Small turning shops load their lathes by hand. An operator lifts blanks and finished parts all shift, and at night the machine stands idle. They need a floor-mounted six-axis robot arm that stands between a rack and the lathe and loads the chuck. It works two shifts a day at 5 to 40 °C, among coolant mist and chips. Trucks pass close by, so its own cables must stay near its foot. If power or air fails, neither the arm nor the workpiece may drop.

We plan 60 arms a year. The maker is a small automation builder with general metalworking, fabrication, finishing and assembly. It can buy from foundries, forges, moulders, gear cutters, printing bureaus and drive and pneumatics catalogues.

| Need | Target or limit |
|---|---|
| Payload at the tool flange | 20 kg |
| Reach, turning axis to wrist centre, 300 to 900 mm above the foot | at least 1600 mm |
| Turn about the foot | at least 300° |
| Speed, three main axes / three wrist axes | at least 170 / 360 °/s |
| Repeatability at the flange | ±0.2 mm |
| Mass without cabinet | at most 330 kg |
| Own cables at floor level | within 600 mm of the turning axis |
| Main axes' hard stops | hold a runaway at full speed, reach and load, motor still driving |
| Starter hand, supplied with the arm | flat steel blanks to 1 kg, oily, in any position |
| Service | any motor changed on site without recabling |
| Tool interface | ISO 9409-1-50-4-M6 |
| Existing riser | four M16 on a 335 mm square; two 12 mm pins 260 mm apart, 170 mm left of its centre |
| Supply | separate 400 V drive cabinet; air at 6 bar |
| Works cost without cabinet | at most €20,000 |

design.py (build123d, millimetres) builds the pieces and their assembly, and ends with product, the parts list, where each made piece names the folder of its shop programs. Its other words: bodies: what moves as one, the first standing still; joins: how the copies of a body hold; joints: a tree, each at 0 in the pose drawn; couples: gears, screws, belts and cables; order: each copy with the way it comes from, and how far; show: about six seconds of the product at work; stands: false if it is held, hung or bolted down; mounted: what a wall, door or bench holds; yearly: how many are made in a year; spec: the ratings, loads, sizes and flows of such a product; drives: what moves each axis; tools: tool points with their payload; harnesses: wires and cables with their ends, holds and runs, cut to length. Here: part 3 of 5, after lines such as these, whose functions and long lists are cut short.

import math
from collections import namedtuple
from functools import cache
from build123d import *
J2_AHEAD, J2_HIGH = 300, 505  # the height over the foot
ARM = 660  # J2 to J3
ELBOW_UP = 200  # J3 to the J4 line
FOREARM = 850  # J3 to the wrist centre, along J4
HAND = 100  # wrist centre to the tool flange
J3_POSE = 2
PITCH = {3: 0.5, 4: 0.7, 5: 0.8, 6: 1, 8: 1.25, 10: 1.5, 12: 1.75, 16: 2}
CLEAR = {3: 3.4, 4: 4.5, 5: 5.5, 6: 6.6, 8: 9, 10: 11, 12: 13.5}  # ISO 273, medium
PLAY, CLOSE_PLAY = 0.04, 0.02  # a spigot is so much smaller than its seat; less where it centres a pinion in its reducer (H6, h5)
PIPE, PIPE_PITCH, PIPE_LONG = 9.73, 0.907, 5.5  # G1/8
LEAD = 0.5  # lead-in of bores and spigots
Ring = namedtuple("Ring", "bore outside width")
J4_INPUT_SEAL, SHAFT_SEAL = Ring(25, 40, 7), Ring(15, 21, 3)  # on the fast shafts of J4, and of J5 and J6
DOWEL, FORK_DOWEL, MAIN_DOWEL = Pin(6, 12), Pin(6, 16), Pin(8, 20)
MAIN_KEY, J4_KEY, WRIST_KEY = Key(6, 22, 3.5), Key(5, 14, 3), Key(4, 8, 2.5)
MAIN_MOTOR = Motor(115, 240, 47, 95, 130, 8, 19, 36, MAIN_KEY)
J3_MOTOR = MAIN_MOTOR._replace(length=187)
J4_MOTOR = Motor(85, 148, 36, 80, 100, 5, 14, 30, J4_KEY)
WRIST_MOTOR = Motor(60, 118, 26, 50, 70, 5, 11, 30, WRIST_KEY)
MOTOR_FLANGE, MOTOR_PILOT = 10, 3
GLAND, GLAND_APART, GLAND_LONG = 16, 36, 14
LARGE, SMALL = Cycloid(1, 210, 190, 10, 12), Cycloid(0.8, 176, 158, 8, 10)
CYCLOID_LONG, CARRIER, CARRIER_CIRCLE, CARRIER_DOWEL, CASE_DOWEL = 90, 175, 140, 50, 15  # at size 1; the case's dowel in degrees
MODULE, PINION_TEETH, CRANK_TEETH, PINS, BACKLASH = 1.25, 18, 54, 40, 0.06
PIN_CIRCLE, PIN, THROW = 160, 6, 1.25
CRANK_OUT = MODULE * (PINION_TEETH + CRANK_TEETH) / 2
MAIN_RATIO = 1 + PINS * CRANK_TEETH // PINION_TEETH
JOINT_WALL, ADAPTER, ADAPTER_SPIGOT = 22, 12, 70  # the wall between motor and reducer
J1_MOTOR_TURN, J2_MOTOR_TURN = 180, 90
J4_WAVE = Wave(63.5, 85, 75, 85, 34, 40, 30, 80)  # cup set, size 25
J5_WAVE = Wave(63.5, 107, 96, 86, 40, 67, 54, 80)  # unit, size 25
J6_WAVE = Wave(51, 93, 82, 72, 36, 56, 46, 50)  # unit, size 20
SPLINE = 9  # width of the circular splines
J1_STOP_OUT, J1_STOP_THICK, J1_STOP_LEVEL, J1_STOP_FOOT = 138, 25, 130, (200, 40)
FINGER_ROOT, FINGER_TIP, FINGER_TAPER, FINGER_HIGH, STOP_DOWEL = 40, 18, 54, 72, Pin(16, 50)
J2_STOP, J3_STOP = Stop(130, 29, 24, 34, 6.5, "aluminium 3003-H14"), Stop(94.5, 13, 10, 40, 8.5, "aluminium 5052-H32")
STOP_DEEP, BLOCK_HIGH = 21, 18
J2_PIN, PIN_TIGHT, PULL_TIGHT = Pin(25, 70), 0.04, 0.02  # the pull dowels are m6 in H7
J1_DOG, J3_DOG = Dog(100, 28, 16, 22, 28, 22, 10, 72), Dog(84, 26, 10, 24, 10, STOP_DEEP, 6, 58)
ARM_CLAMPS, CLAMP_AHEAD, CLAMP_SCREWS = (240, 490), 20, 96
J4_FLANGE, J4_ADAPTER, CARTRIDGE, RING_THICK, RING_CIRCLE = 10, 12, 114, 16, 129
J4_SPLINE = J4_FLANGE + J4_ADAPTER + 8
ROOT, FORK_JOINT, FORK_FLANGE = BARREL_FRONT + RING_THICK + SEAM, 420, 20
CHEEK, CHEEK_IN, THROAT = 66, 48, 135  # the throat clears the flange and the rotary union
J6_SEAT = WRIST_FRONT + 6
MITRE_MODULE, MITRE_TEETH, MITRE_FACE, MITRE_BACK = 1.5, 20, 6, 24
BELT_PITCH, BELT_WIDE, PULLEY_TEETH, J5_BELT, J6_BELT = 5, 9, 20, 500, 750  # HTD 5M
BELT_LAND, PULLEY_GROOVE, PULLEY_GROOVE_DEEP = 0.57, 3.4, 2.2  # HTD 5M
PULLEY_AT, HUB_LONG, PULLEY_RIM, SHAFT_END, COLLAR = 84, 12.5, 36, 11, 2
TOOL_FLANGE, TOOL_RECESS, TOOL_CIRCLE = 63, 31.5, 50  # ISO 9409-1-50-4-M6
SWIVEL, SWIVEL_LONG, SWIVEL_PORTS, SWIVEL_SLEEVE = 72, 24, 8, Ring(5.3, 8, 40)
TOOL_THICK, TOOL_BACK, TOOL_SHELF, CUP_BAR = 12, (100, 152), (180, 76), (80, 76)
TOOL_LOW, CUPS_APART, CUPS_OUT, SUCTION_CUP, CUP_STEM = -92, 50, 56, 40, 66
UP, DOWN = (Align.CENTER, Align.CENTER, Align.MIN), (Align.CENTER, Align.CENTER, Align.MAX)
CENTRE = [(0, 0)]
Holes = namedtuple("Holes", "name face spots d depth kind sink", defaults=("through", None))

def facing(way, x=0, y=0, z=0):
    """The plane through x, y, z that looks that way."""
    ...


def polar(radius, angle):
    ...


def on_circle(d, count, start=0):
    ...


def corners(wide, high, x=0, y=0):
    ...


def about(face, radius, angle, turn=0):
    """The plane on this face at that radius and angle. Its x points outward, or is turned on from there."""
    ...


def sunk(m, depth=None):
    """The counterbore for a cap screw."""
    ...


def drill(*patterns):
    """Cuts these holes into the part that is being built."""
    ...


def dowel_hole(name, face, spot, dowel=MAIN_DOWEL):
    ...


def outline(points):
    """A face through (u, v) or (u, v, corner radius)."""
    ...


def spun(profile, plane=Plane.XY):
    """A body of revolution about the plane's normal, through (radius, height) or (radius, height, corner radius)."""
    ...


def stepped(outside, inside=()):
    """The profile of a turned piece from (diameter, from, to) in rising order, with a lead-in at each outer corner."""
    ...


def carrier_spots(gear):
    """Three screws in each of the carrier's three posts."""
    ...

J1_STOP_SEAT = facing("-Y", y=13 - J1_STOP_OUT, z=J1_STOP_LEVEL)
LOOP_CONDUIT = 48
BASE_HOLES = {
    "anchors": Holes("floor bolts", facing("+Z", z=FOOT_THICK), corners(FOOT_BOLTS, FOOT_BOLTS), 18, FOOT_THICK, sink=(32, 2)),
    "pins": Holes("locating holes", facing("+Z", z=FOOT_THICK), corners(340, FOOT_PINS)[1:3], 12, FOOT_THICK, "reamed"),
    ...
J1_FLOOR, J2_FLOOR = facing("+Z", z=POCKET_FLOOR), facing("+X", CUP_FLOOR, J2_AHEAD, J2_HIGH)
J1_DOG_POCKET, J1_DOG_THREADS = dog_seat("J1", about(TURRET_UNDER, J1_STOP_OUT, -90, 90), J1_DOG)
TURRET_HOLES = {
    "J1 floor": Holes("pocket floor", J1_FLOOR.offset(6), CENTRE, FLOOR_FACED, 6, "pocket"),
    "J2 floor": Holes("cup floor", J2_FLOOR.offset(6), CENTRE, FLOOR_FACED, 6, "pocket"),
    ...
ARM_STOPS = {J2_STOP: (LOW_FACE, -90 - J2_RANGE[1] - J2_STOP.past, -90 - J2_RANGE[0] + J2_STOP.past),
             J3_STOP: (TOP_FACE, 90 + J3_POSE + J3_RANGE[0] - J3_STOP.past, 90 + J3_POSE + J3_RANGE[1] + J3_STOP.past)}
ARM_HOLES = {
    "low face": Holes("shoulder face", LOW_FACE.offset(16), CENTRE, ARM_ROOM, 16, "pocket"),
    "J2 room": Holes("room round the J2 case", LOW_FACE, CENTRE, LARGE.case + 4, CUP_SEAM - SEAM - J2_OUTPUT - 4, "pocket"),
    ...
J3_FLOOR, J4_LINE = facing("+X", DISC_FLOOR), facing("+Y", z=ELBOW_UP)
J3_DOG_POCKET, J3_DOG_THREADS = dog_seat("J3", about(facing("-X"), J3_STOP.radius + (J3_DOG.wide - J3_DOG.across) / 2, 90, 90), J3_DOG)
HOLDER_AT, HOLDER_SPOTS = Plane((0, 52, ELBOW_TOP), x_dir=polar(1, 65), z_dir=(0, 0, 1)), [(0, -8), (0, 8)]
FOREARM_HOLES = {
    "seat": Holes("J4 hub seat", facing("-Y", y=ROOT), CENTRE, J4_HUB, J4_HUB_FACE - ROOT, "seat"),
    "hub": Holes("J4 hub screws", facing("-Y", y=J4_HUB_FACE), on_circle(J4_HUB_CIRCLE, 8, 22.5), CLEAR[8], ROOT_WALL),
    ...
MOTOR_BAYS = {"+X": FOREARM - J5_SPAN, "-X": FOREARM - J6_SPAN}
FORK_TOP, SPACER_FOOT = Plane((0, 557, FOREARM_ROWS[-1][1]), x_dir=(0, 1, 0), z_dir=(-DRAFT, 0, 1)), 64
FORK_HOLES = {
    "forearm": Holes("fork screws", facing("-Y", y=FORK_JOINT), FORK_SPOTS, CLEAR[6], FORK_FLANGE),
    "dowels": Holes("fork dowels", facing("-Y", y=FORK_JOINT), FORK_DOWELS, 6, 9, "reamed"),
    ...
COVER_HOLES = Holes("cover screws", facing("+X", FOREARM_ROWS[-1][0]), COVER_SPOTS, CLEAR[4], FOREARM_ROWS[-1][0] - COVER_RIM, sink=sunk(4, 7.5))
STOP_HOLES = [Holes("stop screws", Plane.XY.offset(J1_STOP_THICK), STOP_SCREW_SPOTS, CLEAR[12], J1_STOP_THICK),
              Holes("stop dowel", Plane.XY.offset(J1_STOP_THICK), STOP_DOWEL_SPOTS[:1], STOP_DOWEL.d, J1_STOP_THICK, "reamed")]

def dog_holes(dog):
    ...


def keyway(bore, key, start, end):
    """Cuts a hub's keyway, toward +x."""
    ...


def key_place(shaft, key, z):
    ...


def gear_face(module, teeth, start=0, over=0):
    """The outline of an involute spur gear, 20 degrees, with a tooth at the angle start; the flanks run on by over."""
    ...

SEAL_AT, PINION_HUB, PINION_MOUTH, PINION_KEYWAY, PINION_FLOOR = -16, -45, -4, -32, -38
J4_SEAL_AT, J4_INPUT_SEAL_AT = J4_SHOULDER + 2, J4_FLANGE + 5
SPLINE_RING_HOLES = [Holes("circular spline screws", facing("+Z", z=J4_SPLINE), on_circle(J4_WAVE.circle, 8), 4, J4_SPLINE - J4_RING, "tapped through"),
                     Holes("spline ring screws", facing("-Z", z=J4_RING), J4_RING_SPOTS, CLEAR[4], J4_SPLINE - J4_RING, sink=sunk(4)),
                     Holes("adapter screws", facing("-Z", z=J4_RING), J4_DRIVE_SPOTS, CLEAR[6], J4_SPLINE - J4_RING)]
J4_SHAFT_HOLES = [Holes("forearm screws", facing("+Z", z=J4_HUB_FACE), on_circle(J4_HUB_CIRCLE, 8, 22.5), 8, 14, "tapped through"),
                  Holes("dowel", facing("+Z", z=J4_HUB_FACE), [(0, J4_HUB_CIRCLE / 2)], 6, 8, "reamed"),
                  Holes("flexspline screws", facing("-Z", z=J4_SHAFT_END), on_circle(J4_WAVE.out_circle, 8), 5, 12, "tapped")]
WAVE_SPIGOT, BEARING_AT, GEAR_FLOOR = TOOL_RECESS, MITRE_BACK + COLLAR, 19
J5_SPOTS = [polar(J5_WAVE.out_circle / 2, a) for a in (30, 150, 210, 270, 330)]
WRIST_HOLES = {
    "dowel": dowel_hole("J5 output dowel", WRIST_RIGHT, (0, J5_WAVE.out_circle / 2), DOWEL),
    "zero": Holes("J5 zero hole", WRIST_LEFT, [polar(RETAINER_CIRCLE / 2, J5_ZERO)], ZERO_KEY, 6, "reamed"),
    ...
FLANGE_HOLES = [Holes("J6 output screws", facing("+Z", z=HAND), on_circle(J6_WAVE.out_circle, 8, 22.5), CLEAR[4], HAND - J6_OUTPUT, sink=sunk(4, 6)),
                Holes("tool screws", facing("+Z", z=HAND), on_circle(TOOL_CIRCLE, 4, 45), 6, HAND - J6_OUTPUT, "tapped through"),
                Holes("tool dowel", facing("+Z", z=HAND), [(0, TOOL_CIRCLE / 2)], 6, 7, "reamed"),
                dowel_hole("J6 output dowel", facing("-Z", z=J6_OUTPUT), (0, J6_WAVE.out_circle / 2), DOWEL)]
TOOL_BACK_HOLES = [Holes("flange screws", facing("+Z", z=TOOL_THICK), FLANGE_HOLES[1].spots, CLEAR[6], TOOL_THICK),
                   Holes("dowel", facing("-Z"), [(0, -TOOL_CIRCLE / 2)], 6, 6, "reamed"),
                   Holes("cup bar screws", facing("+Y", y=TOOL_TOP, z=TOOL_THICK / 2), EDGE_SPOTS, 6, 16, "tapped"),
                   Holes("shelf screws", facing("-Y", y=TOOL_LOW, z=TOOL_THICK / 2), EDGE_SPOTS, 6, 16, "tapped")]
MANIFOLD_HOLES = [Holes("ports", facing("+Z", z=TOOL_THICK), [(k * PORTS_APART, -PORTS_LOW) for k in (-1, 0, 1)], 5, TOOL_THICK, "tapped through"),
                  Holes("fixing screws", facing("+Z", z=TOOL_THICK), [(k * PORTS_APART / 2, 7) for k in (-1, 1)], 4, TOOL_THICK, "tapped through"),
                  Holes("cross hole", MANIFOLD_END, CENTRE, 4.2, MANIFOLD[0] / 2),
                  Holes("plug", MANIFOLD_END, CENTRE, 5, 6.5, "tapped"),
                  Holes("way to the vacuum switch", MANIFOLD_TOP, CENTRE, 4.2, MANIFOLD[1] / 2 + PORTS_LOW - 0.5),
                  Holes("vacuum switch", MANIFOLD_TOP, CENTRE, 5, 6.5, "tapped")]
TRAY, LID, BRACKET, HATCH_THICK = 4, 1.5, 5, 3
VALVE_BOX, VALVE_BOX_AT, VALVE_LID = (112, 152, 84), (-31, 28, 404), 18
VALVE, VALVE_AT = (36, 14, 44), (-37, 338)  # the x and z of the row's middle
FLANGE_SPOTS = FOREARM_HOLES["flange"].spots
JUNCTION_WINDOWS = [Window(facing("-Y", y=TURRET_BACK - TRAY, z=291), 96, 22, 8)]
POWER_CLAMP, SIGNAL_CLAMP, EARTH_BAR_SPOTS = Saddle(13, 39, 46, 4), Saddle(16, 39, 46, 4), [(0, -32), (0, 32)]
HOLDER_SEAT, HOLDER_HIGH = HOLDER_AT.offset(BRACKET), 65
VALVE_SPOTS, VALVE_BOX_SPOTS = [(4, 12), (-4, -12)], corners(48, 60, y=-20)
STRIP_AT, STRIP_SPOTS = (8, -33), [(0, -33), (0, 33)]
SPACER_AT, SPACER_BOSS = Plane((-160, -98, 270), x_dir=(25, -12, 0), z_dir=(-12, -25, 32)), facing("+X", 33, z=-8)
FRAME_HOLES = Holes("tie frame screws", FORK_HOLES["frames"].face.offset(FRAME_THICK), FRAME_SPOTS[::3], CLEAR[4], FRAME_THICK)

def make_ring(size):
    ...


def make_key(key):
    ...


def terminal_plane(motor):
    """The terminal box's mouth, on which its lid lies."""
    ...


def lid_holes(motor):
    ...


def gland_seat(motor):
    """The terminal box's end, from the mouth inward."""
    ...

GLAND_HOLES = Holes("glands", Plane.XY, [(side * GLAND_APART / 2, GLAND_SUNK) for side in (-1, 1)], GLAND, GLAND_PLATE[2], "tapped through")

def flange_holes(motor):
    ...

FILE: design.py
def make_motor_cap(motor):
    """The encoder's cap, standing on z = 0."""
    side, top = motor.side, motor.cap
    with BuildPart() as cap:
        with BuildSketch():
            RectangleRounded(side, side, side / 11)
        extrude(amount=top)
        fillet(cap.edges().group_by(Axis.Z)[-1], 2)
        if motor is not WRIST_MOTOR:
            add(spun([(0, top), (0.37 * side, top), (0.36 * side, top + 1.5), (0.25 * side, top + 1.5), (0.24 * side, top + 3), (0, top + 3)]))
            with Locations(*[(x, y, top) for x, y in corners(0.87 * side, 0.87 * side)]):  # its four sunk screws
                Cylinder(3.2, 5, mode=Mode.SUBTRACT)
                Cylinder(2.6, 2.5, align=DOWN)
        Cylinder(0.26 * side, top - 3, align=UP, mode=Mode.SUBTRACT)
    return cap.part


def stator_span(motor):
    return MOTOR_FLANGE + 2, motor.length - motor.cap - motor.side / 4


def make_stator(motor):  # laminations with the winding's heads
    (low, high), r, head = stator_span(motor), motor.side, motor.side / 8
    return spun([(0.27 * r, low), (0.37 * r, low), (0.37 * r, low + head), (0.4 * r, low + head), (0.4 * r, high - head), (0.37 * r, high - head),
                 (0.37 * r, high - 2), (0.27 * r, high - 2), (0.27 * r, high - head), (0.24 * r, high - head), (0.24 * r, low + head), (0.27 * r, low + head)])


def make_brake(motor):  # with the rear bearing
    return make_ring(Ring(motor.shaft + 6.1, 0.8 * motor.side, motor.side / 4))


def make_encoder(motor):
    return make_ring(Ring(8.1, 0.46 * motor.side, motor.cap - 8))


SHOULDERS = {MAIN_KEY: PINION_MOUTH, J4_KEY: J4_FLANGE - J4_INPUT_SEAL_AT, WRIST_KEY: CHEEK - PULLEY_AT}


def rotor_key(motor):
    return key_place(motor.shaft, motor.key, SHOULDERS[motor.key] - 2 - motor.key.length / 2)


def rotor_hole(motor):
    m = motor.key.width
    return Holes("end screw", facing("-Z", z=-motor.stub), CENTRE, m, 5 * m - 10, "tapped")


def make_rotor(motor):
    (low, high), head, end, shoulder = stator_span(motor), motor.side / 8, motor.length - motor.cap, SHOULDERS[motor.key]
    with BuildPart() as rotor:
        add(spun(stepped([(motor.shaft - 0.01, -motor.stub, shoulder), (motor.shaft + 6, shoulder, low + head),
                          (0.48 * motor.side - 1.2, low + head, high - head), (motor.shaft + 6, high - head, end - 0.5), (8, end - 0.5, motor.length - 10)])))
        add(rotor_key(motor) * make_key(motor.key), mode=Mode.SUBTRACT)
        drill(rotor_hole(motor))
    return rotor.part


# ======== Bought: cycloidal reducers. The case's face toward the motor is z = 0; sizes are those of size 1
DISC_LEVELS, DISC_THICK, CAM, CRANK_GEAR = (-35.5, -51), 15, 30, (-87.5, 10)
MAIN_BEARING, MAIN_BEARING_LEVELS, OUTPUT_SEAL = Ring(145, 165, 17.5), (-20, -70), Ring(CARRIER - PLAY, 190, 7.5)
CASE_END, CARRIER_O_RING = -82.5, 165


def sized(profile, gear):
    return [(r * gear.size, z * gear.size) for r, z in profile]


def sized_ring(ring, gear):
    return Ring(*(v * gear.size for v in ring))


def o_ring_bore(gear):
    return {LARGE: 172, SMALL: 142}[gear]


def case_holes(gear):
    return Holes("case screws", Plane.XY, on_circle(gear.circle, 12), gear.screw, 20, "tapped")


def carrier_holes(gear):
    return Holes("carrier screws", facing("-Z", z=-CYCLOID_LONG * gear.size), [(x, -y) for x, y in carrier_spots(gear)], gear.out_screw, 18, "tapped")


def make_reducer_case(gear, pins_at=0):
    """The ring with its forty pins."""
    s, seat, seal, bore = gear.size, MAIN_BEARING.outside / 2, OUTPUT_SEAL.outside / 2, PIN_CIRCLE / 2
    inside = sized([(seal, CASE_END), (seal, -75), (seal - 4, -75), (seal - 4, -70), (seat, -70), (seat, -52.5), (bore, -52.5), (bore, -20), (seat, -20), (seat, -2),
                    (seat + 2, 0)], gear)
    outside = (gear.case - CLOSE_PLAY) / 2
    with BuildPart() as case:
        add(spun([(outside - 1, 0), (outside, -1), (outside, CASE_END * s), *inside]))
        with Locations((0, 0, -51.5 * s)), PolarLocations(bore * s, PINS, pins_at):
            Cylinder(PIN * s / 2, 31 * s, align=UP)
        add(Pos(0, 0, -1.6) * make_ring(Ring(o_ring_bore(gear) - 0.8, o_ring_bore(gear) + 4.8, 2)), mode=Mode.SUBTRACT)
        drill(case_holes(gear), dowel_hole("dowel", Plane.XY, polar(gear.circle / 2, CASE_DOWEL)))
    return case.part


def make_reducer_carrier(gear):
    """Two flanges, joined by three posts that pass through the discs."""
    s, seat, hub = gear.size, MAIN_BEARING.bore / 2 - 0.05, OUTPUT_SEAL.bore / 2
    with BuildPart() as carrier:
        add(spun(sized([(24, -20), (seat, -20), (seat, -2.5), (24, -2.5)], gear)))
        with Locations((0, 0, -36 * s)), PolarLocations(CRANK_OUT * s, 3, 90):
            Cylinder((CAM / 2 - THROW - 0.5) * s, 36 * s)
        add(spun(sized([(15, -CYCLOID_LONG), (hub - 1, -CYCLOID_LONG), (hub, 1 - CYCLOID_LONG), (hub, -71), (seat + 3, -71), (seat + 3, -70.1),
                        (seat, -70.1), (seat, -51.5), (15, -51.5)], gear)))
        with Locations((0, 0, -CYCLOID_LONG * s)), PolarLocations(CRANK_OUT * s, 3, 30):
            Cylinder(36 * s, 15 * s, align=UP, mode=Mode.SUBTRACT)
            Cylinder(10 * s + 0.05, CYCLOID_LONG * s, align=UP, mode=Mode.SUBTRACT)
        add(Pos(0, 0, -CYCLOID_LONG * s) * make_ring(Ring(CARRIER_O_RING * s - 0.8, CARRIER_O_RING * s + 4.8, 1.6)), mode=Mode.SUBTRACT)
        drill(carrier_holes(gear), dowel_hole("dowel", carrier_holes(gear).face, (0, -CARRIER_DOWEL * s)))
    return carrier.part


def make_main_bearing(gear):
    """The outer ring and the balls of an angular-contact bearing whose inner race is the carrier."""
    bore, outside, width = sized_ring(MAIN_BEARING, gear)
    ball = 0.22 * (outside - bore)
    with BuildPart() as ring:
        add(make_ring(Ring(bore + 3 * ball, outside, width)))
        with Locations((0, 0, width / 2)), PolarLocations(bore / 2 + ball, 24):
            Sphere(ball, rotation=(0, 90, 0))
    return ring.part


def make_reducer_crank(gear):
    """A planet gear on a shaft with two opposed eccentrics."""
    s = gear.size
    with BuildPart() as crank:
        extrude(Pos(0, 0, CRANK_GEAR[0] * s) * gear_face(MODULE * s, CRANK_TEETH, 180 / CRANK_TEETH), CRANK_GEAR[1] * s, dir=(0, 0, 1))
        with Locations((0, 0, -3 * s)):
            Cylinder(10 * s, 80 * s, align=DOWN)
        with Locations(*[(side * THROW * s, 0, z * s) for side, z in zip((1, -1), DISC_LEVELS)]):
            Cylinder(CAM * s / 2 - 0.05, DISC_THICK * s, align=UP)
    return crank.part


def make_reducer_disc(gear):
    s, rim = gear.size, []
    for t in (360 * k / (6 * (PINS - 1)) for k in range(6 * (PINS - 1))):
        pin = Vector(polar(PIN_CIRCLE / 2, t)) - polar(THROW, PINS * t)
        out = (Vector(polar(PIN_CIRCLE / 2, t)) - polar(THROW * PINS, PINS * t)).normalized()
        rim.append((pin - out * (PIN / 2 + 0.2)) * s)
    with BuildPart() as disc:
        with BuildSketch():
            with BuildLine():
                Spline(*rim, periodic=True)
            make_face()
            Circle(16 * s, mode=Mode.SUBTRACT)
            with PolarLocations(CRANK_OUT * s, 6, 30):
                Circle(CAM * s / 2, mode=Mode.SUBTRACT)
        extrude(amount=DISC_THICK * s)
    return disc.part


# ======== Bought: strain-wave gears. The input side is z = 0
WAVE_OUTPUT, J4_HUB_START, J4_HUB_END = 12.5, J4_INPUT_SEAL_AT - J4_SPLINE, 10.5


def spline_holes(wave, spots, m):
    return Holes("flange screws", Plane.XY.offset(SPLINE), spots, CLEAR[m], SPLINE)


def output_holes(wave):
    spots, m = (J5_SPOTS, 6) if wave is J5_WAVE else (FLANGE_HOLES[0].spots, 4)
    return Holes("output screws", Plane.XY.offset(wave.length), spots, m, 10, "tapped")


def make_circular_spline():
    with BuildPart() as ring:
        add(make_ring(Ring(J4_WAVE.pitch + 0.2, J4_WAVE.flange - PLAY, SPLINE)))
        drill(spline_holes(J4_WAVE, SPLINE_RING_HOLES[0].spots, 4))
    return ring.part


def make_flexspline(wave):
    r = wave.pitch / 2
    with BuildPart() as cup:
        if wave is J4_WAVE:
            end = wave.length
            add(spun([(r - 0.7, 0), (r, 0), (r, end - 2), (wave.face / 2, end - 2), (wave.face / 2, end), (10, end), (10, end - 6),
                      (wave.face / 2, end - 6), (wave.face / 2, end - 2.7), (r - 0.7, end - 2.7)]))
            drill(Holes("screws", Plane.XY.offset(end), J4_SHAFT_HOLES[2].spots, CLEAR[5], 6))
        else:
            end = wave.length - WAVE_OUTPUT
            add(spun([(r - 0.7, 2.5), (r, 2.5), (r, end), (10, end), (10, end - 1.5), (r - 0.7, end - 1.5)]))
    return cup.part


def make_wave_generator(wave):
    """The cam with its thin bearing, on a keyed hub."""
    cam, track = wave.pitch / 2 - 0.8, J4_INPUT_SEAL.bore / 2
    motor, profile = {J4_WAVE: (J4_MOTOR, [(track - 1, J4_HUB_START), (track, J4_HUB_START + 2), (track, 1), (cam, 1), (cam, 8), (track, 8), (track, J4_HUB_END)]),
                      J5_WAVE: (WRIST_MOTOR, [(17, 9), (17, 3), (cam, 3), (cam, 9), (22, 11), (10, 11), (10, 9 + HUB_LONG)]),
                      J6_WAVE: (WRIST_MOTOR, [(9, 0), (9, 3), (cam, 3), (cam, 9), (10, 9), (10, HUB_LONG)])}[wave]
    low, high = profile[0][1], profile[-1][1]
    with BuildPart() as generator:
        add(spun([(motor.shaft / 2, low), *profile, (motor.shaft / 2, high)]))
        keyway(motor.shaft, motor.key, low, high)
    return generator.part


def make_wave_housing(wave, spots):
    """The circular spline with the crossed roller bearing's outer ring."""
    r, race, end = wave.pitch / 2, wave.face / 2 + 0.1, wave.length - 1
    with BuildPart() as housing:
        add(spun([(r + 4.5, 0), (wave.flange / 2, 0), (wave.flange / 2, SPLINE), ((wave.body - PLAY) / 2, SPLINE), ((wave.body - PLAY) / 2, end - 1),
                  (wave.body / 2 - 1, end), (race, end), (race, end - 1.5), (race + 4, end - 5.5), (race, end - 9.5), (race, SPLINE),
                  (r + 0.1, SPLINE), (r + 0.1, 2), (r + 4.5, 2)]))
        drill(spline_holes(wave, spots, 5))
    return housing.part


def make_wave_output(wave):
    """The inner ring with its rollers and a centring spigot."""
    race, end, spigot = wave.face / 2, wave.length, (WAVE_SPIGOT - PLAY) / 2
    with BuildPart() as output:
        add(spun([(0, end - WAVE_OUTPUT), (race, end - WAVE_OUTPUT), (race, end - 10.5), (race + 4, end - 6.5), (race, end - 2.5), (race, end),
                  (spigot, end), (spigot, end + 2.5), (spigot - LEAD, end + 3), (0, end + 3)]))
        drill(output_holes(wave), dowel_hole("dowel", output_holes(wave).face, (0, wave.out_circle / 2), DOWEL))
    return output.part

# ======== Bought: belts and mitre gears
def make_belt(span):
    """Round two like pulleys, at the origin and span along x; its teeth lie in their grooves."""
    r = PULLEY_TEETH * BELT_PITCH / (2 * math.pi)

    def along(s, out):
        half = span + math.pi * r
        x, y = polar(r + out, 90 - math.degrees(max(s % half - span, 0) / r))
        x += min(s % half, span)
        return (x, y) if s < half else (span - x, -y)

    tooth = [(-1.55, 0), (-0.9, 1.8), (0.9, 1.8), (1.55, 0)]
    teeth = round(2 * span / BELT_PITCH) + PULLEY_TEETH
    with BuildPart() as belt:
        with BuildSketch():
            with Locations((span / 2, 0)):
                SlotCenterToCenter(span, 2 * r + 2.3)
            add(outline([along((k + 0.5) * BELT_PITCH + u, -BELT_LAND - v) for k in range(teeth) for u, v in tooth]), mode=Mode.SUBTRACT)
        extrude(amount=BELT_WIDE)
    return belt.part


def make_mitre_gear():
    """The cones' apex is the origin; a gap lies toward +x."""
    m, cone = MITRE_MODULE, MITRE_MODULE * MITRE_TEETH / math.sqrt(2)
    toe = 1 - MITRE_FACE / cone
    at = lambda share, high: (share * (cone + high) / math.sqrt(2), share * (cone - high) / math.sqrt(2))
    flank = [(0.5 * m, -1.25 * m), (0.62 * m, -0.6 * m), (0.84 * m, 0), (1.12 * m, 0.55 * m), (1.55 * m, 1.2 * m)]
    gap = [*flank, *[(-u, v) for u, v in reversed(flank)]]
    front = MITRE_BACK - HUB_LONG
    with BuildPart() as cutter:
        loft([Plane((at(k, 0)[0], 0, at(k, 0)[1]), x_dir=(0, -1, 0), z_dir=(1, 0, 1)) * outline([(u * k, v * k) for u, v in gap]) for k in (0.6, 1.1)])
    with BuildPart() as gear:
        add(spun([(SHAFT_END / 2, front), (9, front), at(toe, -m), at(toe, m), at(1, m), at(1, -2.5 * m), (12, 18), (12, MITRE_BACK), (SHAFT_END / 2, MITRE_BACK)]))
        with PolarLocations(0, MITRE_TEETH):
            add(cutter.part, mode=Mode.SUBTRACT)
        keyway(SHAFT_END, WRIST_KEY, front, MITRE_BACK)
    return gear.part


# ======== Bought: connectors, conduit fittings and pneumatics
CONDUIT, THIN_CONDUIT, POWER_CABLE, WRIST_CABLE, ENCODER_CABLE, COIL_CABLE = 42, 21, 10, 6.5, 6, 8
# A conduit's elbow: its bore and outside, the height at which its bend begins, that bend's radius, and its reach along +x
Bend = namedtuple("Bend", "bore outside start radius reach")
LOOP_BEND, THICK_BEND, THIN_BEND = Bend(LOOP_CONDUIT, 55, 18, 40, 76), Bend(CONDUIT, 50, 18, 32, 68), Bend(THIN_CONDUIT, 28, 4, 20, 40)
CLAMP_HIGH, CLAMP_APART = 34, 40  # the thick conduit over a clamp's foot, and the thin one beside it
CLIP_HIGH, CLIP_BESIDE = 15, 22
LOOP_EYE = (24, 31)  # beside the turret clamp's screws, and under the turret
BALL, BALL_LONG, SPACER_APART, SPACER_HIGH = 68, 50, 44, 48
# The Y-branch on the ball, from the ball's centre: its end, its side port, and where each cable passes that port's seal
BRANCH_END, BRANCH_STUD, BRANCH_SEAL, BRANCH_SQUEEZE = 78, 12, (27, 10), 0.9
BRANCH_PORT = Plane(Pos(0, 0, 27) * Rot(0, 0, -62) * Rot(0, 50, 0) * Pos(0, 0, 50))
BRANCH_WAYS = {"J3 power": (-6, 0, POWER_CABLE), "J3 encoder": (2, 8, ENCODER_CABLE), "J4 power": (8, 0, WRIST_CABLE), "J4 encoder": (2, -8, ENCODER_CABLE)}
STAY_EYE = Plane((86, 73, 39), z_dir=(0.1, 0.8, -0.6))
UNION, HOSE_FORK, FORK_PORTS = 50, 34, 8
FITTING, FITTING_THREAD, BOX_GLAND_THREAD = 17, 3.5, 7
EARTH_WASHER, TRAY_WASHER, BONDING_WASHER, RING_LUG = Ring(4.3, 9, 1.5), Ring(6.4, 12, 1.5), Ring(4.3, 8, 0.8), 0.5


def make_gland(bore, m=GLAND, thread=5):
    with BuildPart() as gland:
        add(spun([(bore / 2, -thread), (m / 2, -thread), (m / 2, 0), (m / 2 + 1.5, 0), (m / 2 + 1.5, GLAND_LONG, 2), (bore / 2, GLAND_LONG)]))
        with BuildSketch(Plane.XY, Plane.XY.offset(6)):
            RegularPolygon(m / 2 + 2, 6, major_radius=False)
        extrude(amount=4)
    return gland.part


ENTRY_WAYS = {"J1 encoder": 12, "J1 power": -6, "J2 encoder": -22, "J2 power": -37}


def make_cable_entry():
    _, wide, high, radius = JUNCTION_WINDOWS[0]
    with BuildPart() as entry:
        with BuildSketch(Plane.XY, Plane.XY.offset(-TRAY - 2)):
            RectangleRounded(wide + 3, high + 3, radius + 1.5)
        extrude(amount=2)
        with BuildSketch():
            RectangleRounded(wide, high, radius)
        extrude(amount=-TRAY)
        for name, x in ENTRY_WAYS.items():
            with Locations((x, 0)):
                Hole((POWER_CABLE if "power" in name else ENCODER_CABLE) / 2)
    return entry.part


def make_conduit_flange():
    with BuildPart() as flange:
        with BuildSketch():
            RectangleRounded(52, 52, 4)
            with Locations(*FLANGE_SPOTS):
                Circle(CLEAR[4] / 2, mode=Mode.SUBTRACT)
        extrude(amount=4)
        Cylinder(20, THICK_BEND.start, align=UP)
        Hole(18)
    return flange.part


def bent_tube(bend, d):
    with BuildPart() as tube:
        with BuildLine(Plane.XZ):
            arc = CenterArc((bend.radius, bend.start), bend.radius, 180, -90)
            Line(arc @ 1, (bend.reach, bend.start + bend.radius))
        with BuildSketch(Plane.XY.offset(bend.start)):
            Circle(d / 2)
        sweep()
    return tube.part


def make_conduit_elbow(bend=THICK_BEND):
    with BuildPart() as elbow:
        add(bent_tube(bend, bend.outside))
        with Locations(facing("+Z", z=9), facing("+X", bend.reach - 14, z=bend.start + bend.radius)):  # swivel nut and conduit nut
            Cylinder(bend.outside / 2 + 3, 14, align=UP)
        Cylinder(20, bend.start, align=UP, mode=Mode.SUBTRACT)
        add(bent_tube(bend, bend.bore), mode=Mode.SUBTRACT)
    return elbow.part


def make_thin_elbow(bend=THIN_BEND):
    with BuildPart() as elbow:
        add(bent_tube(bend, bend.outside))
        add(bent_tube(bend, bend.bore), mode=Mode.SUBTRACT)
        add(make_ring(Ring(bend.bore, 31, bend.start)))
        add(Pos(0, 0, -TRAY - 4) * make_ring(Ring(bend.bore, 25, TRAY + 4)))
    return elbow.part


def make_inlet(size):
    with BuildPart() as inlet:
        with BuildSketch():
            RectangleRounded(size.screws + 10, 43, 4)
            with Locations(*corners(size.screws, 32)):
                Circle(CLEAR[4] / 2, mode=Mode.SUBTRACT)
        extrude(amount=4)
        with BuildSketch():
            RectangleRounded(size.screws - 10, 43, 5)
            RectangleRounded(size.screws - 16, 37, 3, mode=Mode.SUBTRACT)
        extrude(amount=28)
        with BuildSketch(Plane.XY.offset(-10)):
            RectangleRounded(size.window - 2, 34, 3)
        extrude(amount=32)
    return inlet.part


def make_air_inlet():
    with BuildPart() as inlet:
        add(spun(stepped([(10, -20, -16), (14, -16, 0), (19, 0, 5), (12, 5, 12)], [(4, -20, 12)])))
    return inlet.part


def make_battery():
    """The holder's barrel lies inside the box, and its cap outside."""
    with BuildPart() as holder:
        add(spun(stepped([(18, -52, -10), (20, -10, 0), (26, 0, 3), (23, 3, 13)])))
        with Locations((0, 0, 13)):
            Box(16, 2, 4, mode=Mode.SUBTRACT)
    return holder.part


def make_earth_bar():
    with BuildPart() as bar:
        Box(9, 52, 14, align=UP)
        Box(9, 74, 4, align=UP)
        with Locations((0, 0, 14)), GridLocations(0, 6, 1, 8):
            Hole(2, 3)
        with Locations(*EARTH_BAR_SPOTS):
            Hole(CLEAR[4] / 2)
    return bar.part


def make_saddle(size):
    """Holds a bundle along y."""
    with BuildPart() as saddle:
        Box(size.span + 2.5 * size.screw, 16, size.screw, align=UP)
        with BuildSketch(Plane.XZ):
            Rectangle(size.eye + 6, size.high, align=(Align.CENTER, Align.MIN))
            with Locations((0, size.high)):
                Circle(size.eye / 2 + 3)
                Circle(size.eye / 2, mode=Mode.SUBTRACT)
        extrude(amount=8, both=True)
        with Locations((-size.span / 2, 0), (size.span / 2, 0)):
            Hole(CLEAR[size.screw] / 2)
    return saddle.part


def make_turret_clamp():
    """A block that holds the J1 loop under the turret, along y; its two screws lie on that axis."""
    with BuildPart() as clamp:
        with BuildSketch(Plane.XZ):
            with Locations(LOOP_EYE):
                RectangleRounded(LOOP_CONDUIT + 12, 2 * LOOP_EYE[1], 4)
        extrude(amount=24, both=True)
        Box(12, 78, 6, align=UP)  # ears
        with BuildSketch(Plane.XZ):
            with Locations(LOOP_EYE):
                Circle(LOOP_CONDUIT / 2)
        extrude(amount=40, both=True, mode=Mode.SUBTRACT)
        with Locations(*TURRET_HOLES["clamp"].spots):
            Hole(CLEAR[6] / 2)
    return clamp.part


def make_conduit_clamp():
    """Holds both conduits on the lower arm, along y."""
    with BuildPart() as clamp:
        Box(112, 28, 8, align=UP)
        with BuildSketch(Plane.XZ):
            with Locations((0, CLAMP_HIGH - 3)):
                RectangleRounded(82, 60, 10)
            with Locations((-15, CLAMP_HIGH)):
                Circle(CONDUIT / 2, mode=Mode.SUBTRACT)
            with Locations((CLAMP_APART - 15, CLAMP_HIGH)):
                Circle(THIN_CONDUIT / 2, mode=Mode.SUBTRACT)
        extrude(amount=14, both=True)
        with Locations((-CLAMP_SCREWS / 2, 0), (CLAMP_SCREWS / 2, 0)):
            Hole(CLEAR[6] / 2)
    return clamp.part


HOLDER_THREADS, SPACER_THREAD = Holes("inserts", facing("-Z"), HOLDER_SPOTS, 4, 9, "tapped"), Holes("insert", SPACER_BOSS, CENTRE, 4, 8.5, "tapped")


def make_conduit_holder():
    """The foot, with the cup in which the ball is set."""
    with BuildPart() as holder:
        with BuildSketch():
            RectangleRounded(24, 58, 5)
        extrude(amount=7.5)
        Box(16, 26, HOLDER_HIGH - BALL / 2 + 5, align=UP)
        with Locations((0, 0, HOLDER_HIGH)):
            Sphere(BALL / 2, rotation=(90, 0, 0), mode=Mode.SUBTRACT)
        drill(HOLDER_THREADS)
    return holder.part


def make_holder_ball():
    """The thick conduit ends in its socket, and the Y-branch is screwed in from above."""
    with BuildPart() as ball:
        Sphere(BALL / 2)
        Cylinder(BALL / 2, BALL_LONG, mode=Mode.INTERSECT)
        Hole(20)
        Cylinder(CONDUIT / 2, BALL_LONG, align=DOWN, mode=Mode.SUBTRACT)
    return ball.part


def make_conduit_branch():
    """The wrist's conduit begins in its collar, and the cables of J3 and J4 leave by its side port."""
    face, (seal, deep) = BALL_LONG / 2, BRANCH_SEAL
    with BuildPart() as branch:
        add(spun([(0, -42), (seal / 2 + 3, -42), (seal / 2 + 3, 0, 1), (0, 0)], BRANCH_PORT))
        split(bisect_by=Plane.XY.offset(face))
        add(spun([(0, face - BRANCH_STUD), (20, face - BRANCH_STUD), (20, face), (25, face), (25, BRANCH_END, 2), (0, BRANCH_END)]))
        add(spun([(0, -46), (seal / 2 - 1, -46), (seal / 2 - 1, -deep), (seal / 2, -deep), (seal / 2, 0), (0, 0)], BRANCH_PORT), mode=Mode.SUBTRACT)
        with Locations((0, 0, BRANCH_END)):
            CounterBoreHole(17, CONDUIT / 2, 16)
    return branch.part


def make_branch_seal():
    with BuildPart() as seal:
        Cylinder(BRANCH_SEAL[0] / 2 + BRANCH_SQUEEZE, BRANCH_SEAL[1], align=DOWN)
        for x, y, d in BRANCH_WAYS.values():
            with Locations((x, y)):
                Hole(d / 2)
    return seal.part


def make_conduit_stay():
    """An eye for the thin conduit, on a rod from the ball, whose centre is the origin."""
    root = Vector(0, 0, 16)
    rod = STAY_EYE.origin - root
    with BuildPart() as stay:
        with Locations(Plane(root, z_dir=rod)):
            Cylinder(3, rod.length, align=UP)
        Sphere(BALL / 2, mode=Mode.SUBTRACT)
        with Locations(STAY_EYE):
            Cylinder(THIN_CONDUIT / 2 + 2, 16)
            Cylinder(THIN_CONDUIT / 2, 30, mode=Mode.SUBTRACT)
    return stay.part


def make_conduit_spacer(high=0):
    """Keeps the thin conduit over the thick one, along y. With a height it stands on a foot, and without one it has a boss."""
    with BuildPart() as spacer:
        with BuildSketch(Plane.XZ):
            with Locations((0, high / 2 + SPACER_APART / 2)):
                Rectangle(22, high + SPACER_APART)
            for z, d in ((high, CONDUIT), (high + SPACER_APART, THIN_CONDUIT)):
                with Locations((0, z)):
                    RectangleRounded(d + 8, d + 8, d / 3)
                    Circle(d / 2, mode=Mode.SUBTRACT)
        extrude(amount=9, both=True)
        if high:
            Box(SPACER_FOOT + 14, 18, 5, align=UP)
            with Locations((-SPACER_FOOT / 2, 0), (SPACER_FOOT / 2, 0)):
                Hole(CLEAR[4] / 2)
        else:
            with Locations(SPACER_BOSS):
                Cylinder(7, 11, align=DOWN)
            drill(SPACER_THREAD)
    return spacer.part


def make_forearm_clamp():
    return make_conduit_spacer(SPACER_HIGH)


VALVE_LID_HOLES = Holes("lid screws", Plane.XY.offset(VALVE_BOX[2] - VALVE_LID), corners(VALVE_BOX[0] - 14, VALVE_BOX[1] - 14), 4, 10, "tapped")


def enclosure(high, floor):
    """One half of the valve box, with a post in each corner; floor is the height at which its closed side begins."""
    wide, long = VALVE_BOX[:2]
    with BuildPart() as half:
        with BuildSketch():
            RectangleRounded(wide - 2, long - 2, 7)
            with Locations(*VALVE_LID_HOLES.spots):
                RectangleRounded(15, 15, 6)
        extrude(amount=high)
        with BuildSketch(Plane.XY.offset(0 if floor else 3)):
            Rectangle(wide - 8, long - 28)
            Rectangle(wide - 28, long - 8)
        extrude(amount=high - 3, mode=Mode.SUBTRACT)
    return half.part


BOX_PORTS = [Holes("coil cable", facing("+X", VALVE_BOX[0] / 2 - 1, -26, 42), CENTRE, 20.3, 3),
             Holes("tool conduit", facing("+X", VALVE_BOX[0] / 2 - 1, 6, 33), CENTRE, 25.3, 3),
             Holes("supply conduit", facing("-X", 1 - VALVE_BOX[0] / 2, -20, 33), CENTRE, 25.3, 3)]
MANIFOLD_SEAT = facing("+X", 4 - VALVE_BOX[0] / 2, 32, 26)
WALL_HOLES = [holes._replace(face=MANIFOLD_SEAT, d=d, depth=3, kind="through") for holes, d in zip(MANIFOLD_HOLES, (11, CLEAR[4]))]


def make_valve_box():
    with BuildPart() as box:
        add(enclosure(VALVE_BOX[2] - VALVE_LID, 0))
        wide, long = VALVE_BOX[:2]
        with BuildSketch():  # the stepped foot, and the ribs that run round under it
            for k, less in enumerate((-4, 5, 10, 16, 20, 26)):
                RectangleRounded(wide - less, long - less, 6, mode=Mode.SUBTRACT if k % 2 else Mode.ADD)
        extrude(amount=1.2, mode=Mode.SUBTRACT)
        with BuildSketch(facing("-Y", 18, 1 - long / 2, 33)):  # the shallow panel for a cable entry
            RectangleRounded(26, 54, 3)
        extrude(amount=-1, mode=Mode.SUBTRACT)
        drill(VALVE_LID_HOLES, Holes("fixing screws", Plane.XY.offset(3), VALVE_BOX_SPOTS, CLEAR[4], 3),
              Holes("strip screws", facing("+Z", *STRIP_AT, 3), STRIP_SPOTS, CLEAR[3], 3), *BOX_PORTS, *WALL_HOLES)
    return box.part


def make_valve_box_lid():
    with BuildPart() as lid:
        add(enclosure(VALVE_LID, VALVE_LID - 3))
        with BuildSketch():  # the lip over the gasket
            RectangleRounded(VALVE_BOX[0] + 2, VALVE_BOX[1] + 2, 6.5)
            Rectangle(VALVE_BOX[0] - 8, VALVE_BOX[1] - 8, mode=Mode.SUBTRACT)
        extrude(amount=3)
        drill(Holes("lid screws", Plane.XY.offset(VALVE_LID), VALVE_LID_HOLES.spots, CLEAR[4], VALVE_LID, sink=sunk(4, 6)))
    return lid.part


VALVE_PORTS = [Holes("port", facing(way, 4, z=side * VALVE[2] / 2), CENTRE, PIPE, PIPE_LONG + 1, "pocket") for way, side in (("+Z", 1), ("-Z", -1))]
VALVE_FITTING, VALVE_ELBOW, HOSE_ELBOW = 12, (20, 0, 19), (16, 0, 9)  # where their hoses leave them
EJECTOR_PORT = Holes("vacuum port", facing("-X", -15, z=50), CENTRE, PIPE, PIPE_LONG + 1, "pocket")


def make_valve():
    """About its middle, with a port on top and one below."""
    with BuildPart() as valve:
        Box(*VALVE)
        chamfer(valve.edges().filter_by(Axis.Z), 1)
        drill(Holes("tie screws", facing("-Y", y=-VALVE[1] / 2), VALVE_SPOTS, CLEAR[4], VALVE[1]), *VALVE_PORTS)
    return valve.part


def make_valve_fitting():
    top = VALVE_FITTING
    return spun(stepped([(PIPE, -PIPE_LONG, 0), (13, 0, top - 3), (8, top - 3, top - 2), (10, top - 2, top)], [(4, -PIPE_LONG, top)]))


def make_elbow_fitting(stud, stud_long, d, outlet):
    """A push-in elbow that swivels on its stud."""
    reach, _, high = outlet
    with BuildPart() as elbow:
        add(spun(stepped([(stud, -stud_long, 0), (d + 1, 0, high + d / 2 + 1)])))
        add(spun(stepped([(d, 0, reach - 3), (d - 2, reach - 3, reach - 2), (d, reach - 2, reach)]), facing("+X", z=high)))
    return elbow.part


def make_vacuum_switch():
    return spun(stepped([(5, -FITTING_THREAD, 0), (10, 0, 26)]))


def make_valve_coil():
    with BuildPart() as coil:
        with Locations((-VALVE[0] / 2 - 15, 0, -3)):
            Box(30, VALVE[1] - 1, 36)
        fillet(coil.edges().filter_by(Axis.X), 2)
    return coil.part


def make_ejector():
    """A vacuum ejector with its ribbed silencer, screwed into a valve's port."""
    with BuildPart() as ejector:
        add(spun([(0, -PIPE_LONG), (PIPE / 2, -PIPE_LONG), (PIPE / 2, 0), (6.5, 0), (6.5, 14), (8, 16), (8, 40), (9.5, 40), (9.5, 94), (10, 95), (10, 136, 4), (0, 136)]))
        with Locations((0, 0, 50)):
            Box(30, 24, 22)
        with Locations((0, 0, 66)):
            Box(30, 26, 3)
        with Locations(*[(0, 0, 98 + 3 * k) for k in range(12)]), PolarLocations(10, 4):  # the silencer's slits
            Box(4, 10, 1.5, mode=Mode.SUBTRACT)
        drill(EJECTOR_PORT)
    return ejector.part


def make_vacuum_filter():
    """The head with its two ports; the origin is where its nipple meets the ejector."""
    with BuildPart() as head:
        add(spun(stepped([(PIPE, -PIPE_LONG, 0), (13, 0, 34), (20, 34, 100), (11, 100, 112)]), facing("-X")))
        add(spun([(0, -28), (20, -28), (20, 12, 4), (0, 12)], facing("+Z", -70)))
        with Locations((-70, 0, -26), (-70, 0, -21)):  # two beads over the bowl's thread
            Cylinder(21, 2)
    return head.part


def make_filter_bowl():
    return spun([(0, -56), (17, -56, 7), (17, -28), (0, -28)], facing("+Z", -70))


def make_hose_union():
    """Along z, from its origin."""
    with BuildPart() as union:
        add(spun(stepped([(15, 0, 3), (12, 3, 5), (15, 5, UNION - 5), (12, UNION - 5, UNION - 3), (15, UNION - 3, UNION)])))
        with BuildSketch(Plane.XY.offset(UNION / 2)):
            RegularPolygon(8.5, 6, major_radius=False)
        extrude(amount=8)
    return union.part


def make_hose_fork():
    """Two ports on z = 0, one on top."""
    with BuildPart() as fork:
        with Locations((-FORK_PORTS, 0), (FORK_PORTS, 0)):
            add(spun(stepped([(14, 0, 3), (11, 3, 4), (14, 4, 22)])))
        add(spun(stepped([(15, 8, HOSE_FORK - 4), (11, HOSE_FORK - 4, HOSE_FORK - 3), (14, HOSE_FORK - 3, HOSE_FORK)])))
    return fork.part


def make_terminal_strip():
    with BuildPart() as strip:
        Box(16, 58, 14, align=UP)
        Box(10, 74, 2, align=UP)
        with Locations((0, 0, 14)), GridLocations(8, 7, 2, 8):
            Hole(2, 3)
        with Locations(*STRIP_SPOTS):
            Hole(CLEAR[3] / 2)
    return strip.part


def make_hose_fitting():
    with BuildPart() as fitting:
        add(spun(stepped([(5, -FITTING_THREAD, 0), (10, 0, FITTING - 3), (8, FITTING - 3, FITTING - 2), (10, FITTING - 2, FITTING)])))
        Hole(1.25)
    return fitting.part


def make_conduit_clip():
    """Holds the thin conduit along y; its screw is at the origin."""
    with BuildPart() as clip:
        with Locations((CLIP_BESIDE / 2, 0)):
            Box(CLIP_BESIDE + 16, 16, 3, align=UP)
        with BuildSketch(Plane.XZ):
            with Locations((CLIP_BESIDE, CLIP_HIGH)):
                Circle(CLIP_HIGH - 0.5)
                Circle(THIN_CONDUIT / 2, mode=Mode.SUBTRACT)
        extrude(amount=8, both=True)
        Hole(CLEAR[4] / 2)
    return clip.part


SWIVEL_EAR, SWIVEL_BOSS = J6_SEAT + SPLINE + SWIVEL_SLEEVE.width - HAND, 43  # the boss reaches to one side, so that the hoses have room to bend
SWIVEL_SCREW = Holes("torque screw", Plane.XY.offset(SWIVEL_EAR + 5), [(0, -J6_WAVE.circle / 2)], CLEAR[5], 5)
SWIVEL_IN = Holes("inlets", facing("+Y", y=SWIVEL / 2 + 3, z=SWIVEL_LONG / 2), [(6 - SWIVEL_BOSS, -3), (26 - SWIVEL_BOSS, -3)], 5, 4.5, "pocket")
SWIVEL_OUT = Holes("outlets", Plane.XY.offset(SWIVEL_LONG + TOOL_THICK), [(SWIVEL_PORTS, 0), (-SWIVEL_PORTS, 0)], 5, 4.5, "pocket")
SWIVEL_DOWEL = dowel_hole("tool dowel", Plane.XY.offset(SWIVEL_LONG), (0, TOOL_CIRCLE / 2), DOWEL)


def make_rotary_union():
    """The hub, which is clamped between flange and tool and has a spigot in each."""
    with BuildPart() as hub:
        add(spun(stepped([(TOOL_RECESS - PLAY, -5, 0), (TOOL_FLANGE, 0, SWIVEL_LONG), (TOOL_RECESS - PLAY, SWIVEL_LONG, SWIVEL_LONG + TOOL_THICK)])))
        drill(Holes("tool screws", SWIVEL_DOWEL.face, FLANGE_HOLES[1].spots, CLEAR[6], SWIVEL_LONG), TOOL_BACK_HOLES[1], SWIVEL_DOWEL, SWIVEL_OUT)
    return hub.part


def make_union_ring():
    """The half that stands still: the hoses come to its boss, and a screw holds its ear to the wrist."""
    with BuildPart() as ring:
        with Locations((0, 0, SWIVEL_LONG / 2)):
            Cylinder(SWIVEL / 2, SWIVEL_LONG - 2)
            Box(SWIVEL_BOSS, SWIVEL_IN.face.origin.Y, SWIVEL_LONG - 2, align=(Align.MIN, Align.MIN, Align.CENTER))
        with BuildSketch(Plane.XY.offset(SWIVEL_EAR)):
            with Locations((0, 10 - J6_WAVE.circle / 2)):
                SlotCenterToCenter(20, 11, rotation=90)
        extrude(amount=SWIVEL_SCREW.depth)
        Hole(TOOL_FLANGE / 2 + 0.1)
        drill(SWIVEL_SCREW, SWIVEL_IN)
    return ring.part


def make_cup_stem():
    with BuildPart() as stem:
        add(spun(stepped([(12, -TOOL_THICK, 0), (18, 0, 18), (11, 18, 40), (16, 40, CUP_STEM - 16), (8, CUP_STEM - 16, CUP_STEM - 8)])))
        with Locations(facing("+Y", z=9)):
            Cylinder(6, 24, align=UP)
    return stem.part


def make_suction_cup():
    """Ribs inside the lip grip oily sheet. The neck is stretched by 0.2 over the stem's nipple."""
    top, r = CUP_STEM, SUCTION_CUP / 2
    with BuildPart() as cup:
        add(spun([(3.9, top - 16), (11, top - 16), (11, top - 9), (r, top - 3), (r, top), (r - 2, top), (9, top - 6), (3.9, top - 7)]))
        with Locations((0, 0, top)), PolarLocations(14, 12):
            Box(6, 1.5, 4.8, align=DOWN)
    return cup.part


# ======== The parts list: what each piece is, and on which body each copy stands where
PIECES, PLACES = {}, {}
YELLOW, BLACK = "#e9cb2e paint", "#17181a paint"
FLIP = Rot(180, 0, 0)
AT_ARM = Pos(0, J2_AHEAD, J2_HIGH)
AT_ELBOW = AT_ARM * Pos(0, 0, ARM) * Rot(J3_POSE, 0, 0)
AT_FOREARM = AT_ELBOW * Pos(0, 0, ELBOW_UP)
AT_J4 = AT_ELBOW * J4_LINE.location
AT_WRIST = AT_FOREARM * Plane((0, FOREARM, 0), x_dir=(1, 0, 0), z_dir=(0, 1, 0)).location
AT_FLANGE = AT_WRIST * Pos(0, 0, HAND) * Rot(0, 0, 180)
AT_TOOL = AT_FLANGE * Pos(0, 0, SWIVEL_LONG)
HOME = Location()


def up(z):
    return Pos(0, 0, z)


def on(body, *places):
    return [(body, at) for at in places]


def at_holes(body, frame, holes, lift=0):
    """Where the heads bear in these holes, or so far above."""
    z = lift - (holes.sink[1] if holes.sink else 0)
    return on(body, *[frame * holes.face.location * Pos(x, y, z) for x, y in holes.spots])


def with_each(name, shift=HOME):
    """A place beside each copy of that piece."""
    return [(body, at * shift) for body, at in PLACES[name]]


def in_each(name, holes, lift=0):
    return [place for body, at in PLACES[name] for place in at_holes(body, at, holes, lift)]


def clocking(name, hole, pin):
    """The place of a diamond pin that stands half out of this hole, its lands across the line to the middle of the hole's face."""
    x, y = hole.spots[-1]
    return with_each(name, about(hole.face, math.hypot(x, y), math.degrees(math.atan2(y, x))).location * up(-pin.long / 2))


def tapped(*patterns, pitch=None):
    return [{"male": False, "d": h.d, "pitch": pitch or PITCH[h.d], "from": h.face.from_local_coords((x, y, 0)),
             "to": h.face.from_local_coords((x, y, -h.depth))} for h in patterns for x, y in h.spots]


def thread(d, pitch, start, end, male=True):
    return [{"male": male, "d": d, "pitch": pitch, "from": (0, 0, start), "to": (0, 0, end)}]


def made(name, material, finish, places, **more):
    PIECES[name], PLACES[name] = {"folder": name.lower().replace(" ", "_"), "material": material, "finish": finish, **more}, places


def bought(name, sold_as, material, finish, grams, places, **more):
    PIECES[name], PLACES[name] = {"bought": sold_as, "material": material, "finish": finish, "grams": grams, **more}, places


def standard(name, sold_as, places, finish="blackened steel"):
    PIECES[name], PLACES[name] = {"bought": sold_as, "finish": finish}, places


# ---- Links
made("Base", "cast iron", BLACK, on("base", HOME))
made("Turret", "ductile iron", YELLOW, on("turret", HOME))
made("Lower arm", "aluminium A356", YELLOW, on("lower arm", AT_ARM))
made("Elbow housing", "aluminium A356", YELLOW, on("elbow", AT_ELBOW))
made("Forearm", "aluminium A356", YELLOW, on("forearm", AT_FOREARM))
made("Fork", "aluminium A356", YELLOW, on("forearm", AT_FOREARM))
made("Side cover", "aluminium A356", YELLOW, on("forearm", AT_FOREARM, AT_FOREARM * Rot(0, 180, 0)))
made("Cover gasket", "rubber NBR", "black rubber", with_each("Side cover", facing("+X", CHEEK).location))
made("Tie frame", "steel DC01", "zinc steel", PLACES["Side cover"])
standard("Tie frame screw", "ISO7380 M4x8", in_each("Tie frame", FRAME_HOLES))
bought("Zero plug", "sealing screw plug M5 with bonded ring", "steel", "zinc steel", 2, in_each("Fork", FORK_HOLES["zero plug"]), threads=thread(5, PITCH[5], 0, -5))
made("Wrist body", "aluminium 6061-T6", YELLOW, on("wrist", AT_WRIST))
made("Tool flange", "steel C45", "blackened steel", on("flange", AT_FLANGE * up(-HAND)))
made("Shoulder cover", "aluminium 5052-H32", YELLOW, on("lower arm", AT_ARM * ARM_HOLES["low cover"].face.location))
made("Elbow cover", "aluminium 5052-H32", YELLOW, on("lower arm", AT_ARM * ARM_HOLES["top cover"].face.location))
standard("Arm cover screw", "ISO7380 M5x12", in_each("Lower arm", ARM_HOLES["low cover"], HATCH_THICK) + in_each("Lower arm", ARM_HOLES["top cover"], HATCH_THICK))
standard("Side cover screw", "ISO4762 M4x40", in_each("Side cover", COVER_HOLES))
standard("Forearm screw", "ISO4762 M8x25", in_each("Forearm", FOREARM_HOLES["heads"], -FOREARM_HOLES["heads"].depth))
standard("Fork screw", "ISO4762 M6x30", in_each("Forearm", FOREARM_HOLES["fork"], FORK_FLANGE))
standard("Dowel", "ISO2338 6x12", in_each("Forearm", FOREARM_HOLES["hub dowel"], -6) + in_each("Forearm", FOREARM_HOLES["dowels"], -6)[:1]
         + in_each("Tool flange", FLANGE_HOLES[2], -6.5) + in_each("Wrist body", WRIST_HOLES["dowel"], -6) + in_each("Tool flange", FLANGE_HOLES[3], -6)
         + at_holes("flange", AT_FLANGE, SWIVEL_DOWEL, -6.5), "bright steel")
bought("Fork dowel", "diamond locating pin 6 x 16, hardened, shank 6 p6, relieved head 5.94", "steel", "ground steel", 2.8, clocking("Forearm", FOREARM_HOLES["dowels"], FORK_DOWEL))

# ---- End stops
made("J1 stop", "structural steel S355", "blackened steel", on("base", J1_STOP_SEAT.location))
standard("J1 stop screw", "ISO4762 M12x45", in_each("J1 stop", STOP_HOLES[0]))
bought("J1 stop dowel", "hardened pull dowel ISO 8735, 16 x 50", "steel", "ground steel", 72, in_each("Base", BASE_HOLES["stop dowels"], J1_STOP_THICK - STOP_DOWEL.long))
made("J1 dog", "alloy steel 42CrMo4", "blackened steel", with_each("Turret", J1_DOG_POCKET.face.location))
made("J3 dog", "alloy steel 42CrMo4", "blackened steel", with_each("Elbow housing", J3_DOG_POCKET.face.location))
for axis, stop in (("J2", J2_STOP), ("J3", J3_STOP)):
    face, start, end = ARM_STOPS[stop]
    floor = AT_ARM * face.location * up(-STOP_DEEP)
    made(f"{axis} stop block", stop.material, "aluminium",
         on("lower arm", floor * Rot(0, 0, start - stop.arc / 2) * up(BLOCK_HIGH) * FLIP, floor * Rot(0, 0, end + stop.arc / 2)))
bought("J2 stop pin", "hardened dowel pin 25 m6 x 70", "steel", "ground steel", 268, in_each("Turret", TURRET_HOLES["J2 stop"], STOP_DEEP - J2_PIN.long))
standard("J1 dog screw", "ISO4762 M10x20", in_each("J1 dog", dog_holes(J1_DOG)))
standard("J3 dog screw", "ISO4762 M6x12", in_each("J3 dog", dog_holes(J3_DOG)))
standard("Stop block screw", "ISO7380 M4x25", in_each("Lower arm", ARM_HOLES["J2 blocks"], BLOCK_HIGH) + in_each("Lower arm", ARM_HOLES["J3 blocks"], BLOCK_HIGH))

# ---- Motors
AT_J1, AT_J2, AT_J3 = J1_FLOOR.location, J2_FLOOR.location, AT_ELBOW * J3_FLOOR.location
AT_J3_INSIDE = AT_ARM * up(ARM) * J3_FLOOR.location
AT_J4_MOTOR = AT_J4 * up(J4_FLANGE) * FLIP
AT_J5_MOTOR, AT_J6_MOTOR = (AT_FOREARM * facing(way, x, MOTOR_BAYS[way]).location * FLIP for way, x in (("+X", CHEEK), ("-X", -CHEEK)))


def motor_unit(name, rating, motor, grams, fixed, turning):
    sold_as, end = f"AC servo motor, frame {motor.side}, 400 V, {rating}, with 24 V spring brake and absolute encoder", motor.length - motor.cap
    holes = tapped(flange_holes(motor)) + ([] if motor is WRIST_MOTOR else tapped(lid_holes(motor)))
    bought(f"{name} housing", sold_as, "aluminium", BLACK, 0.25 * grams, fixed, threads=holes)
    bought(f"{name} stator", sold_as, "electrical steel", "copper", 0.37 * grams, fixed)
    bought(f"{name} brake", sold_as, "steel", "zinc steel", 0.12 * grams, with_each(f"{name} housing", up(end - motor.side / 4)))
    bought(f"{name} encoder", sold_as, "PBT-GF30", "black plastic", 0.01 * grams, with_each(f"{name} housing", up(end)))
    bought(f"{name} cap", sold_as, "aluminium", "#8d8b86 paint", 0.04 * grams, with_each(f"{name} housing", up(end)))
    bought(f"{name} rotor", sold_as, "steel", "bright steel", 0.21 * grams, turning, threads=tapped(rotor_hole(motor)))


motor_unit("Main motor", "2.5 kW, 10 N m and 7.2 A at stall, up to 4000 rpm", MAIN_MOTOR, 11000,
           on("turret", AT_J1 * up(ADAPTER) * Rot(0, 0, J1_MOTOR_TURN), AT_J2 * up(ADAPTER) * Rot(0, 0, J2_MOTOR_TURN)),
           on("J1 rotor", AT_J1 * up(ADAPTER)) + on("J2 rotor", AT_J2 * up(ADAPTER)))
motor_unit("J3 motor", "1.3 kW, 5.5 N m and 4.1 A at stall, up to 4200 rpm", J3_MOTOR, 7500, on("elbow", AT_J3 * up(ADAPTER)), on("J3 rotor", AT_J3_INSIDE * up(ADAPTER)))
motor_unit("J4 motor", "600 W, 1.5 N m and 1.6 A at stall, up to 6000 rpm", J4_MOTOR, 3200, on("elbow", AT_J4_MOTOR * Rot(0, 0, 90)), on("J4 rotor", AT_J4_MOTOR))
motor_unit("Wrist motor", "400 W, 1.2 N m and 1.3 A at stall, up to 6000 rpm", WRIST_MOTOR, 1600, on("forearm", AT_J5_MOTOR, AT_J6_MOTOR),
           on("J5 rotor", AT_J5_MOTOR) + on("J6 rotor", AT_J6_MOTOR))
BOXED = {"Main motor housing": MAIN_MOTOR, "J3 motor housing": J3_MOTOR, "J4 motor housing": J4_MOTOR}
bought("Terminal lid", "terminal box lid 85 x 85 with gasket", "aluminium", BLACK, 55,
       [p for name, motor in BOXED.items() for p in with_each(name, terminal_plane(motor).location)])
standard("Terminal lid screw", "ISO7380 M3x10", [p for name, motor in BOXED.items() for p in in_each(name, lid_holes(motor), 3)], "zinc steel")
bought("Gland plate", "slide-in gland plate for the terminal box 85 x 85, two threads M16 x 1.5, with sealing tongue", "aluminium", BLACK, 20,
       [p for name, motor in BOXED.items() for p in with_each(name, gland_seat(motor))], threads=tapped(GLAND_HOLES, pitch=1.5))
MOTOR_GLANDS = in_each("Gland plate", GLAND_HOLES)
bought("Power gland", "EMC cable gland M16 x 1.5 for 10 mm", "brass", "nickel", 14, MOTOR_GLANDS[:6:2], threads=thread(GLAND, 1.5, 0, -5))
bought("J4 power gland", "EMC cable gland M16 x 1.5 for 6.5 mm", "brass", "nickel", 14, MOTOR_GLANDS[6:7], threads=thread(GLAND, 1.5, 0, -5))
bought("Encoder gland", "EMC cable gland M16 x 1.5 for 6 mm", "brass", "nickel", 14, MOTOR_GLANDS[1::2], threads=thread(GLAND, 1.5, 0, -5))

# ---- J1 to J3
def reducer_unit(name, rating, gear, grams, axes):
    """axes: for each, its name, the case's body and frame, and the carrier's."""
    sold_as, s, drop = f"cycloidal reducer, RV type, {rating}, {MAIN_RATIO} to 1, with main bearings", gear.size, up(-JOINT_WALL)
    cases, carriers = [(a[1], a[2] * drop) for a in axes], [(a[3], a[4] * drop) for a in axes]
    bought(f"{name} case", sold_as, "alloy steel", "grey steel", 0.37 * grams, cases, threads=tapped(case_holes(gear)))
    bought(f"{name} carrier", sold_as, "alloy steel", "bright steel", 0.33 * grams, carriers, threads=tapped(carrier_holes(gear)))
    bought(f"{name} main bearing", sold_as, "bearing steel", "ground steel", 0.021 * grams,
           [(body, at * up(z * s)) for body, at in cases for z in MAIN_BEARING_LEVELS])
    bought(f"{name} seal", sold_as, "rubber NBR", "black rubber", 0.003 * grams, with_each(f"{name} case", up(CASE_END * s)))
    bought(f"{name} crank gear", sold_as, "alloy steel", "ground steel", 0.029 * grams,
           [(f"{a[0]} crank {k}", a[4] * drop * Pos(*spot)) for a in axes for k, spot in enumerate(on_circle(2 * CRANK_OUT * s, 3, 270), 1)])
    bought(f"{name} disc", sold_as, "bearing steel", "blackened steel", 0.075 * grams,
           [(f"{a[0]} disc {k + 1}", a[4] * drop * Rot(0, 0, 180 * k) * Pos(THROW * s, 0, z * s)) for a in axes for k, z in enumerate(DISC_LEVELS)])
    standard(f"{name} case O-ring", f"ORING {o_ring_bore(gear)}x2", with_each(f"{name} case", up(-0.8)), "black rubber")
    standard(f"{name} carrier O-ring", f"ORING {round(CARRIER_O_RING * s)}x2", with_each(f"{name} carrier", up(0.8 - CYCLOID_LONG * s)), "black rubber")


reducer_unit("Main reducer", "1000 N m", LARGE, 17000, [("J1", "turret", AT_J1, "base", AT_J1), ("J2", "turret", AT_J2, "lower arm", AT_J2)])
reducer_unit("J3 reducer", "600 N m", SMALL, 9500, [("J3", "elbow", AT_J3, "lower arm", AT_J3_INSIDE)])
made("Motor adapter", "steel C45", "blackened steel", PLACES["Main motor housing"])
made("J3 adapter", "steel C45", "blackened steel", on("elbow", AT_J3 * up(ADAPTER)))
made("Input pinion", "case-hardening steel 16MnCr5", "ground steel", PLACES["Main motor rotor"])
made("J3 pinion", "case-hardening steel 16MnCr5", "ground steel", PLACES["J3 motor rotor"])
